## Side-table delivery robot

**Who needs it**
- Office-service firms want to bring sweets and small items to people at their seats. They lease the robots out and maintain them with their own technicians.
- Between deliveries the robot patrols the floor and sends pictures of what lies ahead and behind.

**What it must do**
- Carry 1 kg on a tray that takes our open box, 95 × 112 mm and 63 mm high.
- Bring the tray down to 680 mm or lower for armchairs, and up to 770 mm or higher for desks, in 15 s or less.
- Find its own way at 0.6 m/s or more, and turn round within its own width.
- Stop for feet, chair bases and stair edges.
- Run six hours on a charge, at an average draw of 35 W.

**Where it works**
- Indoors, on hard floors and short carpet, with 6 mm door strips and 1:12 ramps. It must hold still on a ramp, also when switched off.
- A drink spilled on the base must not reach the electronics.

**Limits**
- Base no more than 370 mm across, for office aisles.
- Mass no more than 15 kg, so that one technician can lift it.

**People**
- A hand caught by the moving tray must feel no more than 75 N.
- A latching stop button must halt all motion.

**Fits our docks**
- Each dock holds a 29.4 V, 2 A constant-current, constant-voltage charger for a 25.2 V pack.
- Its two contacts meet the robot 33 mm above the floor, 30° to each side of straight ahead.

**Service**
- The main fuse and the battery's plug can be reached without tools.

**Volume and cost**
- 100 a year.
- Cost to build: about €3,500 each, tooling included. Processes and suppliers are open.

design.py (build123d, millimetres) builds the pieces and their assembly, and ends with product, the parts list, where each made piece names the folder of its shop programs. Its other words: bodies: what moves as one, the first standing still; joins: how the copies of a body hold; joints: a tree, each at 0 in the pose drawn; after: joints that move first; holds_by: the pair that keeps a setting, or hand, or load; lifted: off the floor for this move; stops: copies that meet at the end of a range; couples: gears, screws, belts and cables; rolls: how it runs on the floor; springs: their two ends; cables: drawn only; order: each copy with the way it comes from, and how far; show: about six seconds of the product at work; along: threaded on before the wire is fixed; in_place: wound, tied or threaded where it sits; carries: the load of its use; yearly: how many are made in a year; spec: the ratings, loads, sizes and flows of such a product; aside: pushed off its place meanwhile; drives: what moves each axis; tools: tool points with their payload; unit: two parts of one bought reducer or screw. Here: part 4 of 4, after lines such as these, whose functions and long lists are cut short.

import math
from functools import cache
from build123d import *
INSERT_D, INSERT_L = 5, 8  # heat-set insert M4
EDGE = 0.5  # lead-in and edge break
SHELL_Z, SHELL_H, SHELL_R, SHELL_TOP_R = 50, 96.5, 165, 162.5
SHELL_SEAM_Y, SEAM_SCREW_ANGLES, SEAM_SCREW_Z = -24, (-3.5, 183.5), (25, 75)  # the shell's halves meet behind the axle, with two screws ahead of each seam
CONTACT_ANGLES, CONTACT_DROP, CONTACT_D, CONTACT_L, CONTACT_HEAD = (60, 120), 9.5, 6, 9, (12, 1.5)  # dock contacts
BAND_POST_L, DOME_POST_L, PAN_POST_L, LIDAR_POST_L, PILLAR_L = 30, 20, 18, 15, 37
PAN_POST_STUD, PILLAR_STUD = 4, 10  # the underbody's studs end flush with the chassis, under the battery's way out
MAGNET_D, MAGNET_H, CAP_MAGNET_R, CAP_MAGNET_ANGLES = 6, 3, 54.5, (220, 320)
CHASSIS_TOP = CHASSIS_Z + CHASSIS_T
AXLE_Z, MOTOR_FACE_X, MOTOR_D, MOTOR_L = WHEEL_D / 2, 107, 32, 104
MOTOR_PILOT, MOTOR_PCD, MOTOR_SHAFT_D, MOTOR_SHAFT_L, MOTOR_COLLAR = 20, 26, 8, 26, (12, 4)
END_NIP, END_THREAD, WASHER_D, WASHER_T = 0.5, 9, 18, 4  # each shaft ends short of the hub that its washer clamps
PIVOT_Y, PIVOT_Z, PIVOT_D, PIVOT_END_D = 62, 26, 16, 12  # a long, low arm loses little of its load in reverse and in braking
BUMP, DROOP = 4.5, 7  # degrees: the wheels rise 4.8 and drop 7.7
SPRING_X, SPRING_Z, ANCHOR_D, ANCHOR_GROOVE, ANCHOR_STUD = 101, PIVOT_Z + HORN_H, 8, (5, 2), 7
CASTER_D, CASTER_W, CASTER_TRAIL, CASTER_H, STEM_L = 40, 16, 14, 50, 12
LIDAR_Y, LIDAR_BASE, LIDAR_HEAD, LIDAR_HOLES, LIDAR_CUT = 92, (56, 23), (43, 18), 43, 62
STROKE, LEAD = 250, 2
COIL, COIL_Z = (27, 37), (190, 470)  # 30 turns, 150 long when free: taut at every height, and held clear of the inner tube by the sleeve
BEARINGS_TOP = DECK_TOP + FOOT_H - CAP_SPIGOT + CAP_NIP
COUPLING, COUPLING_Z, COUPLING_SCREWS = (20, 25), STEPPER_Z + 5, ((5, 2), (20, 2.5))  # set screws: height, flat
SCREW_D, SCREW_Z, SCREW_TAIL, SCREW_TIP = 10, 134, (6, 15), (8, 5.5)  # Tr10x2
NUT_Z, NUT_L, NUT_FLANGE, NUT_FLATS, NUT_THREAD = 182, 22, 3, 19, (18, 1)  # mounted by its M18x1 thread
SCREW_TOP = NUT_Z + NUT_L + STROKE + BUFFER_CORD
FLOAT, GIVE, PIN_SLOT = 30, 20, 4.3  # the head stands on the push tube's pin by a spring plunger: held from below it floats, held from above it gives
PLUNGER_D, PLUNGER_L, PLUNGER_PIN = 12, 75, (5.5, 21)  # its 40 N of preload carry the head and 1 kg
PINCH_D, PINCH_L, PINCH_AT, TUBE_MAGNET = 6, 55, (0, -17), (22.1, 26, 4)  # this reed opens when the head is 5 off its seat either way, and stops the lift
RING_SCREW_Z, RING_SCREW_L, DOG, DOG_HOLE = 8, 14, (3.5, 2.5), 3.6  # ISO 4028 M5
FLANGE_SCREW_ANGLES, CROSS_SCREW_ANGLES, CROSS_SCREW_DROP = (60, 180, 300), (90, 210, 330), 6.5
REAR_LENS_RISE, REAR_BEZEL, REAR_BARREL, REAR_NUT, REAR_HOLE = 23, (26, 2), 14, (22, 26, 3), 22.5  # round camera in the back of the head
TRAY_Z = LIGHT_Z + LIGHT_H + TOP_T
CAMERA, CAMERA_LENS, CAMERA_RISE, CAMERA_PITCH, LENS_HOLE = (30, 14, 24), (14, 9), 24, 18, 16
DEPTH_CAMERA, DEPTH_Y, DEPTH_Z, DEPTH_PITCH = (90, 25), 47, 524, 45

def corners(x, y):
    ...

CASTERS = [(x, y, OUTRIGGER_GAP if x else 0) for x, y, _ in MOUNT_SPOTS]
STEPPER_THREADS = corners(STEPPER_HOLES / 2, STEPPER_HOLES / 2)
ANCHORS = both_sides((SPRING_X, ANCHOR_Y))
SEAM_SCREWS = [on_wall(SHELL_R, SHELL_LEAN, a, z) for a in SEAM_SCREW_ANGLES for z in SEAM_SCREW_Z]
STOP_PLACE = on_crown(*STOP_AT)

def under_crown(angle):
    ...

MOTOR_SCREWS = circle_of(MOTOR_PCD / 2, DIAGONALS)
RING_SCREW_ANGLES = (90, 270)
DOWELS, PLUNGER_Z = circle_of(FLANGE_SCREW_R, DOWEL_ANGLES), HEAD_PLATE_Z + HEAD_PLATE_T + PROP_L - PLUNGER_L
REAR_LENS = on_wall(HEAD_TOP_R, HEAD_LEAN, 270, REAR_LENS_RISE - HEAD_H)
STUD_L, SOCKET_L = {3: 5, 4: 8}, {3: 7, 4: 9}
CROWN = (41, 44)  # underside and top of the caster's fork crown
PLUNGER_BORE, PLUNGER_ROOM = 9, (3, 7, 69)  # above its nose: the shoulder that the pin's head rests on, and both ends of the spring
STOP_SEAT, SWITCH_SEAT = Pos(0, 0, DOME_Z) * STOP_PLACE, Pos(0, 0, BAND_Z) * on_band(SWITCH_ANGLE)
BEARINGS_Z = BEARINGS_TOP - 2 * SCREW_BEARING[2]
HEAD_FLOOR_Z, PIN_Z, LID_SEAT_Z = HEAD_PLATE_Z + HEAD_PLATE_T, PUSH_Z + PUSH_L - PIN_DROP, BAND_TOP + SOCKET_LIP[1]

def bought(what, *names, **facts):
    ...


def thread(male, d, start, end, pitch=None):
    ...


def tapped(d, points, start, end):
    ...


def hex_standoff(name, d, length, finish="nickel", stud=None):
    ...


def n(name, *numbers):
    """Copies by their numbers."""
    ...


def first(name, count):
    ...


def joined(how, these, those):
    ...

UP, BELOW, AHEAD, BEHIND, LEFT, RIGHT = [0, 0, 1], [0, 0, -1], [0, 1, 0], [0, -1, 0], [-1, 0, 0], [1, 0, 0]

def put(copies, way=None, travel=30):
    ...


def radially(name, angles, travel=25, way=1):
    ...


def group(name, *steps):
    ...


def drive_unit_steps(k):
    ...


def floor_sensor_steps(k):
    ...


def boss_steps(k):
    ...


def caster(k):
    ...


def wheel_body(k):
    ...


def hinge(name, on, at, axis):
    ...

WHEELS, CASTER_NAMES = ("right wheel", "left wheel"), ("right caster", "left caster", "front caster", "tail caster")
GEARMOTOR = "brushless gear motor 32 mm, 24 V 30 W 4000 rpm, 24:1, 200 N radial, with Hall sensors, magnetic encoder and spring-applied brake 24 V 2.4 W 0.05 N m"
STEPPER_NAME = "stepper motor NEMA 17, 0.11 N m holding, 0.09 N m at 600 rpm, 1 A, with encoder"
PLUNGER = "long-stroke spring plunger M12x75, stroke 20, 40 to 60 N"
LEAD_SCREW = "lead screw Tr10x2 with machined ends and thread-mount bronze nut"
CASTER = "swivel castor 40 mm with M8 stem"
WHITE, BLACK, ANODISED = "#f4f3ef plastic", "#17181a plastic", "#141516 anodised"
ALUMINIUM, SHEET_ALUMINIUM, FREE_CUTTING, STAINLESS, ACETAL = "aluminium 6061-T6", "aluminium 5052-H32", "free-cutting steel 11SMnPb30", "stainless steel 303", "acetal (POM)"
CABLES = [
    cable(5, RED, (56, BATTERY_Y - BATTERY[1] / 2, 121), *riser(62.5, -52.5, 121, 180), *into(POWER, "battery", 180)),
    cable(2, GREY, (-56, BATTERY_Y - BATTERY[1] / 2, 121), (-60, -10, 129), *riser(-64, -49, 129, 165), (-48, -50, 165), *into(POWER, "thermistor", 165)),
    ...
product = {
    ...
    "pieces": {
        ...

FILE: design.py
        **hex_standoff("Band standoff", 4, BAND_POST_L), **hex_standoff("Dome standoff", 4, DOME_POST_L, "blackened steel"), **hex_standoff("Underbody standoff", 4, PAN_POST_L, stud=PAN_POST_STUD),
        **hex_standoff("Tray pillar", 4, PILLAR_L, stud=PILLAR_STUD), **hex_standoff("Scanner standoff", 3, LIDAR_POST_L),
        **bought("dog-point set screw ISO 4028 M5x14", "Ring screw, thread lock", material="steel", finish="blackened steel", threads=[thread(True, 5, (0, 0, 0), (0, 0, DOG[1] - RING_SCREW_L))]),
        **bought("slotted spring pin ISO 8752 4x26", "Spring pin", material="spring steel", finish="blackened steel"),
        **bought(PLUNGER, "Plunger body, nylon patch", material="steel", finish="blackened steel", grams=24, threads=[thread(True, PLUNGER_D, (0, 0, PLUNGER_L), (0, 0, 0))]),
        **bought(PLUNGER, "Plunger pin", material="steel", finish="steel", grams=6), **bought(PLUNGER, "Plunger spring", material="spring steel", finish="steel", grams=6),
        # The ring is weak, so that the reed stays open beyond its poles
        **bought("plastic-bonded ferrite ring magnet 26x22x4, 0.22 T, magnetised along its axis", "Tube magnet", material="PA6", finish=BLACK, grams=2),
        **bought("threaded reed switch M6x55, normally open, closes at 2.5 mT", "Pinch switch", material="brass C360", finish="nickel", grams=10, threads=[thread(True, PINCH_D, (0, 0, 0), (0, 0, -PINCH_L))]),
        **bought("retractile cord, PUR 5 mm, coil 37 mm, USB 2.0 and five cores of 0.14 mm2, with its plugs", "Coiled cord", material="TPU", finish="black rubber", grams=110),
        **bought("slit cord grommet for a 7 mm hole", "Cord grommet", material="rubber EPDM", finish="black rubber"),
        **bought("blanking grommet for a 70 mm hole", "Service plug", material="rubber EPDM", finish="black rubber"),
        **bought("ball stud 6 mm, M4 with a nylon patch", "Rear dome stud, nylon patch", material="steel", finish="zinc steel", threads=[thread(True, 4, (0, 0, 0), (0, 0, INSERT_L - 1))]),
        **bought("grommet socket for a 6 mm ball stud, 9 mm hole, 2.5 mm panel", "Rear dome socket", material="rubber EPDM", finish="black rubber"),
        **bought("crimp ring lug M3", "Contact lug", material="copper", finish="tin"),
        **bought("parallel key DIN 6885 A 2x2x10", "Wheel key", material="steel", finish="steel"), **bought("parallel key DIN 6885 B 4x4x8", "Pivot key", material="steel", finish="steel"),
        **bought("flanged polymer plain bearing 16x18x12", "Pivot bush", material=ACETAL, finish="dark grey plastic"),
        **{name: {"bought": f"spring anchor post M5, groove at {height}", "material": "steel", "finish": "zinc steel", "threads": [thread(True, 5, (0, 0, 0), (0, 0, -ANCHOR_STUD))]}
           for name, height in (("Horn anchor, thread lock", MOTOR_FACE_X - SPRING_X), ("Chassis anchor, thread lock", SPRING_Z - CHASSIS_TOP))},
        **bought("shim ring DIN 988 8x12x1", "Shim ring", material="steel", finish="steel"),
        **bought("push-in cable bushing for a 19 mm hole", "Cable bushing", material="PA6", finish=BLACK),
        **bought("self-adhesive thermal pad 10x10x5", "Thermal pad", material="silicone", finish="light blue rubber"),
        **bought(GEARMOTOR, "Wheel gearmotor", material="steel", finish="dark grey paint", grams=430, threads=tapped(3, MOTOR_SCREWS, 0, -6)),
        **bought(GEARMOTOR, "Gearmotor shaft", material="steel", finish="steel", grams=22, threads=tapped(4, [(0, 0)], MOTOR_SHAFT_L, MOTOR_SHAFT_L - END_THREAD)),
        # Caster stems and the lead nut go in with thread lock too
        **bought(CASTER, "Caster stem", material="steel", finish="zinc steel", grams=25, threads=[thread(True, 8, (0, 0, CASTER_H), (0, 0, CASTER_H + STEM_L))]),
        **bought(CASTER, "Caster fork", material="steel", finish="zinc steel", grams=35), **bought(CASTER, "Caster wheel", material="PA6", finish="black rubber", grams=22),
        **bought(f"black {CASTER}", "Tail caster stem", material="steel", finish="black paint", grams=25, threads=[thread(True, 8, (0, 0, CASTER_H), (0, 0, CASTER_H + STEM_L))]),
        **bought(f"black {CASTER}", "Tail caster fork", material="steel", finish="black paint", grams=35), **bought(f"black {CASTER}", "Tail caster wheel", material="PA6", finish="black rubber", grams=22),
        **bought(STEPPER_NAME, "Lift motor", material="steel", finish="black paint", grams=170, threads=tapped(3, STEPPER_THREADS, 0, -5)),
        **bought(STEPPER_NAME, "Lift motor shaft", material="steel", finish="steel", grams=8),
        **bought("beam coupling 20x25, bores 5 and 6", "Coupling", material="aluminium", finish="aluminium", grams=17,
                 threads=[thread(False, 4, (-COUPLING[0] / 2, 0, z), (-flat - EDGE, 0, z)) for z, flat in COUPLING_SCREWS]),
        **bought(LEAD_SCREW, "Lead screw", material="steel", finish="steel", grams=165,
                 threads=[thread(True, 8, (0, 0, SCREW_Z + SCREW_TAIL[1] - BEARINGS_TOP), (0, 0, BEARINGS_Z + 1 - BEARINGS_TOP), 1),
                          *tapped(4, [(0, 0)], SCREW_TOP + SCREW_TIP[1] - BEARINGS_TOP, SCREW_TOP + SCREW_TIP[1] - BEARINGS_TOP - 9)]),
        **bought(LEAD_SCREW, "Lead nut", material="bronze", finish="bronze", grams=36, threads=[thread(True, NUT_THREAD[0], (0, 0, NUT_FLANGE), (0, 0, NUT_L), NUT_THREAD[1])]),
        **bought("reed switch 4x20, normally open, closes at 2.5 mT", "Limit switch", material="PA6", finish=BLACK, grams=1),
        **bought("lithium-ion battery 25.2 V 10 Ah with protection board and thermistor", "Battery", material="PVC", finish="#2456b8 plastic", grams=1500),
        **bought("Linux single-board computer 5 V 7 W with Wi-Fi, Bluetooth, heat sink and fan", "Computer", material="FR4", finish="#1f6b3a plastic", grams=85),
        **bought("2D lidar scanner 5 V 1.2 W, 12 m", "Lidar", material="ABS", finish=BLACK, grams=110, threads=tapped(3, corners(LIDAR_HOLES / 2, LIDAR_HOLES / 2), 0, STUD_L[3] + 1)),
        **bought("infrared drop sensor 3.3 V, with a socket at each end", "Drop sensor", material="ABS", finish=BLACK, grams=5),
        **bought("multi-zone time-of-flight sensor 3.3 V 0.15 W, 45 x 45 degrees, with two serial sockets", "Floor sensor", material="FR4", finish=BLACK, grams=3),
        **bought("self-powered three-port USB 2.0 hub 5 V", "USB hub", material="ABS", finish=BLACK, grams=8),
        **bought("adhesive Wi-Fi antenna 40x10", "Antenna", material="FR4", finish=BLACK, grams=2),
        **bought("USB camera 5 V 1 W with wide-angle lens", "Head camera", material="ABS", finish=BLACK, grams=25, threads=tapped(3, [(0, CAMERA_PITCH / 2), (0, -CAMERA_PITCH / 2)], 0, 7)),
        **bought("panel-mount USB camera 5 V 0.6 W, M22x1", "Rear camera", material="ABS", finish=BLACK, grams=12, threads=[thread(True, REAR_NUT[0], (0, 0, 0), (0, 0, -REAR_BARREL), 1)]),
        **bought("panel nut M22x1", "Camera nut", material="PA6", finish=BLACK, grams=1, threads=[thread(False, REAR_NUT[0], (0, 0, 0), (0, 0, REAR_NUT[2]), 1)]),
        **bought("USB stereo depth camera 5 V 2.5 W", "Depth camera", material="aluminium", finish="black paint", grams=75, threads=tapped(3, [(0, DEPTH_PITCH / 2), (0, -DEPTH_PITCH / 2)], 0, 7)),
        **bought("emergency stop button 16 mm, latching, normally closed, 30 V 3 A", "Stop button", material="PA6", finish="#c0281e plastic", grams=16, threads=[thread(True, 16, (0, 0, 0), (0, 0, -12), 1)]),
        **bought("latching push switch 16 mm, 30 V 10 A", "Main switch", material="PA6", finish=BLACK, grams=12, threads=[thread(True, 16, (0, 0, 0), (0, 0, -12), 1)]),
        **bought("panel nut M16x1", "Panel nut", material="PA6", finish=BLACK, grams=1, threads=[thread(False, 16, (0, 0, 0), (0, 0, 3), 1)]),
        **bought("open storage box 95x112x63", "Box", material="PP", finish="#e9ebe6 plastic", grams=50, prop=True),
        **bought("packet of sweets 104x44x10", "Sweets packet", material="PP", finish="#f4edc4 plastic", grams=25, prop=True),
    },
    "bodies": {
        "base": n("Chassis plate"),
        "swing arm": (n("Pivot shaft") + first("Pivot key", 2) + first("Drive bracket", 2) + n("End washer", 3, 4) + n("End screw, thread lock", 3, 4) + first("Horn anchor, thread lock", 2)
                      + first("Wheel gearmotor", 2) + first("Gearmotor screw, thread lock", 8)),
        **{name: wheel_body(k) for k, name in enumerate(WHEELS, 1)},
        "lift": n("Lead nut") + n("Push tube") + n("Spring pin") + n("Tube magnet"),
        "plunger": n("Plunger pin"),
        "head": (n("Head flange") + n("Pinch switch") + n("Inner tube") + n("Guide ring") + first("Ring screw, thread lock", 2) + first("Ring magnet", 2) + first("Magnet screw, thread lock", 2)
                 + n("Cord grommet", 2) + first("Head dowel", 2) + first("Cross screw, thread lock", 3) + n("Head housing") + n("Head plate") + first("Head screw, thread lock", 3)
                 + n("Head camera") + first("Camera screw", 2) + n("USB hub") + n("Sensor bracket") + first("Sensor bracket screw, nylon patch", 2) + n("Depth camera")
                 + first("Depth camera screw", 2) + first("Tray pillar", 4) + first("Pillar screw, nylon patch", 4) + n("Plunger body, nylon patch") + n("Plunger spring") + n("Prop pad")
                 + n("Rear camera") + n("Camera nut") + n("Light board") + n("Light ring") + n("Tray top") + n("Box") + first("Sweets packet", 5)),
        "lift screw": (n("Lead screw") + first("Lift bearing inner", 2) + n("Shim ring") + n("Locknut, thread lock") + n("Coupling") + first("Coupling set screw, thread lock", 2) + n("Lift motor shaft") + n("Top buffer")
                       + n("Bottom buffer") + n("Steady bush") + n("Bush screw, thread lock")),
        **{name: [caster(k)[1]] for k, name in enumerate(CASTER_NAMES, 1)},
        **{f"{name} wheel": [caster(k)[2]] for k, name in enumerate(CASTER_NAMES, 1)},
    },
    "joins": [
        *joined("press", first("Board standoff", 12), n("Chassis plate")), *joined("press", n("Board standoff", *range(13, 21)) + first("Computer standoff", 4), n("Deck")),
        # The bushings hold by snap fingers, which aren't drawn
        *joined("press", first("Cable bushing", 3), n("Chassis plate")), *joined("press", n("Cable bushing", 4, 5, 6, 7), n("Deck")),
        *joined("press", first("Pivot bush", 2), first("Pivot block", 2)), *joined("glue", first("Bump stop", 2), n("Chassis plate")), *joined("glue", first("Tyre", 2), first("Wheel hub", 2)),
        *joined("glue", n("Battery pad"), n("Battery strap")), *joined("glue", first("Thermal pad", 3), n("Chassis plate")), *joined("glue", first("Antenna", 2), n("Band")),
        *joined("press", n("Spring pin"), n("Push tube")), *joined("glue", n("Tube magnet"), n("Push tube")), *joined("glue", first("Seam strip", 2), n("Rear shell")),
        *joined("press", first("Head dowel", 2), n("Head flange")), *joined("press", first("Cord grommet", 2), n("Bearing cap") + n("Head flange")),
        # The buffers are O-rings stretched over the thread
        *joined("press", n("Top buffer") + n("Bottom buffer"), n("Lead screw")), *joined("glue", n("Cable sleeve"), n("Bearing cap")),
        *joined("glue", n("Limit switch", 1) + n("Switch stem"), n("Column foot")), *joined("glue", n("Limit switch", 2), n("Switch stem")),
        *joined("glue", n("USB hub"), n("Head plate")), *joined("glue", n("Prop pad"), n("Tray top")), *joined("glue", n("Column seal"), n("Top cap")),
        *joined("glue", first("Charging contact", 2), n("Front skirt")), *joined("press", n("Service plug") + first("Rear dome socket", 2), n("Band")),
        *joined("snap", first("Rear dome stud, nylon patch", 2), first("Rear dome socket", 2)),
        # Transfer tape holds the tray top: solvent would craze the laser-cut acrylic of the ring
        *joined("glue", n("Tray top"), n("Light ring")), *joined("rests", n("Box"), n("Tray top")),
        *joined("rests", n("Sweets packet", 1, 2, 5), n("Box")), *joined("rests", n("Sweets packet", 3, 4, 5), n("Sweets packet", 1, 2, 4)),
        *joined("glue", first("Dome boss", 4) + n("Cap seat"), n("Front dome")), *joined("glue", first("Rear dome boss", 2), n("Rear dome")),
        *joined("press", first("Boss insert", 6), first("Dome boss", 4) + first("Rear dome boss", 2)),  # knurled and set hot
        *joined("glue", first("Seat magnet", 2), n("Cap seat")), *joined("glue", first("Cap magnet", 2), n("Top cap")),
        *joined("magnet", first("Cap magnet", 2), first("Seat magnet", 2)),
    ],
    "joints": [
        # An uneven floor moves the sprung arm; on a level one it goes through its range only with the robot lifted
        {**hinge("swing arm", "base", (0, PIVOT_Y, PIVOT_Z), [1, 0, 0]), "range": [-BUMP, DROOP], "holds_by": "load", "lifted": True},
        *[hinge(name, "swing arm", (side * MOTOR_FACE_X, 0, AXLE_Z), [1, 0, 0]) for name, side in zip(WHEELS, (1, -1))],
        {"name": "lift", "type": "slide", "on": "base", "moves": "lift", "at": [0, 0, NUT_Z], "axis": UP, "range": [0, STROKE]},
        {"name": "head float", "type": "slide", "on": "lift", "moves": "plunger", "at": [0, 0, PIN_Z], "axis": UP, "range": [0, FLOAT]},
        {"name": "head give", "type": "slide", "on": "plunger", "moves": "head", "at": [0, 0, PLUNGER_Z], "axis": UP, "range": [-GIVE, 0], "after": {"lift": GIVE}},
        hinge("lift screw", "base", (0, 0, BEARINGS_Z), UP),
        *[hinge(name, "base", (x, y, z + CROWN[1]), UP) for name, (x, y, z) in zip(CASTER_NAMES, CASTERS)],
        *[hinge(f"{name} wheel", name, (x, y - CASTER_TRAIL, z + CASTER_D / 2), [1, 0, 0]) for name, (x, y, z) in zip(CASTER_NAMES, CASTERS)],
    ],
    "stops": [
        {"joint": "lift", "at": 0, "between": ["Lead nut-1", "Bottom buffer-1"]}, {"joint": "lift", "at": STROKE, "between": ["Lead nut-1", "Top buffer-1"]},
        {"joint": "head float", "at": 0, "between": ["Plunger pin-1", "Spring pin-1"]}, {"joint": "head float", "at": FLOAT, "between": ["Head flange-1", "Spring pin-1"]},
        {"joint": "head give", "at": 0, "between": ["Plunger body, nylon patch-1", "Plunger pin-1"]}, {"joint": "head give", "at": -GIVE, "between": ["Head flange-1", "Push tube-1"]},
        {"joint": "swing arm", "at": -BUMP, "between": ["Drive bracket-1", "Bump stop-1"]}, {"joint": "swing arm", "at": DROOP, "between": ["Drive bracket-1", "Chassis plate-1"]},
    ],
    "couples": [{"follows": "lift screw", "drive": "lift", "ratio": -360 / LEAD, "between": ["Lead screw-1", "Lead nut-1"], "unit": True}],
    "springs": [
        *[{"copy": f"Wheel spring-{k}", "from": ["base", [x, y - ANCHOR_GROOVE[0] / 2, SPRING_Z]], "to": ["swing arm", [x, PIVOT_Y + ANCHOR_GROOVE[0] / 2, SPRING_Z]]} for k, (x, y) in enumerate(ANCHORS, 1)],
        {"copy": "Plunger spring-1", "from": ["plunger", [0, 0, PLUNGER_Z + PLUNGER_ROOM[1]]], "to": ["head", [0, 0, PLUNGER_Z + PLUNGER_ROOM[2]]]},
        # The coiled cord is drawn as the room that its turns take, and stretches with the lift
        {"copy": "Coiled cord-1", "from": ["base", [0, 0, COIL_Z[0]]], "to": ["head", [0, 0, COIL_Z[1]]]},
    ],
    "drives": [
        *[{"joint": name, "by": n("Wheel gearmotor", k) + n("Gearmotor shaft", k), "rated": 1.2, "peak": 2, "speed": 1000, "brake": True} for k, name in enumerate(WHEELS, 1)],
        {"joint": "lift", "by": ["Lift motor-1", "Lift motor shaft-1"], "rated": 80, "peak": 100, "speed": 20},
    ],
    "tools": [{"on": "Tray top-1", "at": [0, 0, TRAY_Z], "payload_kg": 1}],
    "carries": [{"on": ["Tray top-1"], "newtons": 10}],
    "rolls": {"along": AHEAD, "wheels": [*[[name, f"Tyre-{k}"] for k, name in enumerate(WHEELS, 1)], *[[f"{name} wheel", caster(k)[2]] for k, name in enumerate(CASTER_NAMES[2:], 3)]]},
    "cables": CABLES,
    "order": [
        put(n("Chassis plate")), put(first("Board standoff", 12), BELOW), put(first("Cable bushing", 3), UP),
        put(first("Bump stop", 2), BELOW), put(first("Outrigger mount", 2) + first("Caster mount", 2), BELOW), put(first("Mount screw, thread lock", 12), BELOW),
        put(first("Drop sensor", 8), BELOW), put(first("Drop sensor screw", 16), BELOW), put(first("Post", 8), UP), put(first("Post screw", 8), BELOW, 60),
        group("swing arm", put(n("Pivot shaft")), *drive_unit_steps(1), *drive_unit_steps(2)), put(["@swing arm"], BELOW, 60), put(first("Bracket screw, thread lock", 4), UP),
        put(n("Horn anchor, thread lock", 1), LEFT, 10), put(n("Horn anchor, thread lock", 2), RIGHT, 10), put(first("Chassis anchor, thread lock", 2), UP), put(first("Wheel spring", 2), UP),
        put(first("Underbody standoff", 6), BELOW), *[put(caster(k), BELOW) for k in (1, 2, 3, 4)],
        put(first("Thermal pad", 3), UP, 80), put(first("Driver board", 3), UP, 80), put(first("Board screw", 12), UP, 80),
        put(n("Battery tray"), UP, 80), put(n("Battery"), UP, 80), group("strap", put(n("Battery strap")), put(n("Battery pad"), BELOW, 80)), put(["@strap"], UP, 80),
        put(first("Strap screw, thread lock", 4), UP, 80),
        group("deck", put(n("Deck")), put(n("Board standoff", *range(13, 21)) + first("Computer standoff", 4), BELOW), put(n("Cable bushing", 4, 5, 6, 7), UP),
              group("lidar", put(n("Lidar")), put(first("Scanner standoff", 4), BELOW)), put(["@lidar"], UP), put(first("Scanner screw", 4), BELOW),
              *[step for k in (4, 5, 6, 7) for step in floor_sensor_steps(k)], put(n("Holder screw", *range(7, 15)), UP)),
        put(["@deck"], UP), put(first("Deck screw", 4), UP),
        group("column", put(n("Lead screw")), put(n("Bottom buffer"), UP, 300), put(n("Lead nut"), UP, 300), put(n("Bearing cap"), BELOW, 60),
              *[put(n("Lift bearing outer", k) + n("Lift bearing inner", k), BELOW, 50) for k in (1, 2)], put(n("Shim ring"), BELOW, 40), put(n("Locknut, thread lock"), BELOW),
              put(n("Column foot"), BELOW, 50), put(first("Bearing cap screw", 3), UP), put(n("Coupling"), BELOW), put(n("Coupling set screw, thread lock", 2), LEFT),
              put(n("Top buffer"), UP), put(n("Steady bush"), UP), put(n("Bush screw, thread lock"), UP), put(n("Push tube"), UP, 300), put(n("Cable sleeve"), UP, 360),
              put(n("Tube magnet"), UP), put(n("Head flange"), UP, 70), put(n("Spring pin"), AHEAD), put(first("Head dowel", 2), UP),
              {"put": n("Coiled cord"), "in_place": "wound"}, put(n("Cord grommet", 1), BELOW, 50), put(n("Cord grommet", 2), UP),
              group("upper switch", put(n("Switch stem")), put(n("Limit switch", 2), UP)), put(["@upper switch"], UP), put(n("Limit switch", 1), UP),
              group("lift motor", put(n("Motor mount")), put(n("Lift motor") + n("Lift motor shaft"), BELOW), put(first("Lift motor screw, thread lock", 4), UP, 40)),
              put(["@lift motor"], BELOW), put(first("Guide rod", 4), UP), put(first("Column screw", 4), BELOW, 60), put(n("Coupling set screw, thread lock", 1), LEFT, 40),
              group("guide ring", put(n("Guide ring")), put(first("Ring magnet", 2), UP), put(first("Magnet screw, thread lock", 2), UP)),
              put(["@guide ring"], UP, 410), put(n("Inner tube"), UP, 410), *radially("Ring screw, thread lock", RING_SCREW_ANGLES), put(n("Outer column"), UP, 410),
              group("collar", put(n("Collar")), put(n("Wiper"), UP)), put(["@collar"], UP, 60), put(first("Collar screw, thread lock", 4), UP, 50), *radially("Cross screw, thread lock", CROSS_SCREW_ANGLES)),
        put(["@column"], UP, 90), put(first("Foot screw", 4), UP),
        put(n("Power board") + n("Controller board") + n("Computer"), UP), put(n("Board screw", *range(13, 21)) + first("Computer screw", 4), UP),
        group("rear shell", put(n("Rear shell")), *radially("Seam strip", SEAM_SCREW_ANGLES, way=-1)), put(["@rear shell"], BEHIND, 200), put(n("Front shell"), UP, 520),
        *[put(n("Seam screw", k), place.z_axis.direction) for k, place in enumerate(SEAM_SCREWS, 1)],
        group("seat", put(n("Cap seat")), *[put(n("Seat magnet", k), under_crown(a).z_axis.direction) for k, a in enumerate(CAP_MAGNET_ANGLES, 1)]),
        group("front dome", put(n("Front dome")), put(["@seat"], BELOW, 90), put(n("Stop button"), STOP_PLACE.z_axis.direction, 40), put(n("Panel nut", 1), -STOP_PLACE.z_axis.direction)),
        # The band is the jig of both domes: they are bonded to bosses that already stand on it
        group("hood", put(n("Band")), put(first("Antenna", 2), UP), put(first("Rear dome socket", 2), UP), put(n("Service plug"), UP),
              put(n("Main switch"), SWITCH_SEAT.z_axis.direction, 40), put(n("Panel nut", 2), -SWITCH_SEAT.z_axis.direction),
              *floor_sensor_steps(1), *floor_sensor_steps(2), *floor_sensor_steps(3), put(first("Holder screw", 6), UP),
              *[step for k in range(1, 7) for step in boss_steps(k)], put(first("Band standoff", 4), BELOW, 40), put(["@front dome"], UP, 90), put(n("Rear dome"), UP, 90)),
        put(["@hood"], UP, 420), put(first("Shell screw, nylon patch", 4), BELOW, 110),
        group("top cap", put(n("Top cap")), put(first("Cap magnet", 2), BELOW), put(n("Column seal"), BELOW)), put(["@top cap"], UP, 300),
        group("skirt", put(n("Front skirt")), *radially("Charging contact", CONTACT_ANGLES), *[step for name in ("lug", "washer", "screw") for step in radially(f"Contact {name}", CONTACT_ANGLES, way=-1)]),
        # The tail caster is swivelled inward while the underbody goes on
        {**put(n("Underbody"), BELOW, 60), "aside": {"Tail caster wheel-1": [0, 2 * CASTER_TRAIL, 0]}},
        put(n("Underbody screw, nylon patch", 5, 6), BELOW, 45), put(["@skirt"], BELOW, 45), put(first("Underbody screw, nylon patch", 4), BELOW, 45),
        group("head plate", put(n("Head plate")), put(n("Head camera"), AHEAD), put(first("Camera screw", 2), BEHIND), put(n("USB hub"), UP)),
        group("depth camera", put(n("Sensor bracket")), put(n("Depth camera"), AHEAD), put(first("Depth camera screw", 2), BEHIND)),
        group("head", put(n("Head housing")), {"put": ["@head plate"], "path": [[0, -6, 0], [0, 0, 50]]}, put(["@depth camera"], BELOW), put(first("Sensor bracket screw, nylon patch", 2), BELOW, 40),
              put(n("Rear camera"), REAR_LENS.z_axis.direction), put(n("Camera nut"), -REAR_LENS.z_axis.direction, 15)),
        put(["@head"], UP, 50), put(first("Head screw, thread lock", 3), UP, 50), put(n("Pinch switch"), UP, 70), put(n("Plunger body, nylon patch") + n("Plunger pin") + n("Plunger spring"), UP, 70),
        group("tray", put(n("Light ring")), put(n("Tray top"), UP), put(n("Prop pad"), BELOW), put(n("Light board"), BELOW), put(first("Tray pillar", 4), BELOW)),
        put(["@tray"], UP, 50), put(first("Pillar screw, nylon patch", 4), BELOW), put(n("Box"), UP), *[put(n("Sweets packet", k), UP, 70) for k in range(1, 6)],
    ],
    "show": [{"move": {"roll": 600}, "seconds": 2}, {"move": {"lift": STROKE}, "seconds": 2}, {"light": True, "seconds": 0.8}, {"move": {"lift": 0}, "seconds": 1.5},
             {"move": {"roll": 1000}, "seconds": 1.5}],
    "spec": {"size": [2 * SHELL_R, 2 * SHELL_R, None], "grams": 12000, "volts": 25.2, "watts": 35, "run_hours": 6},
}
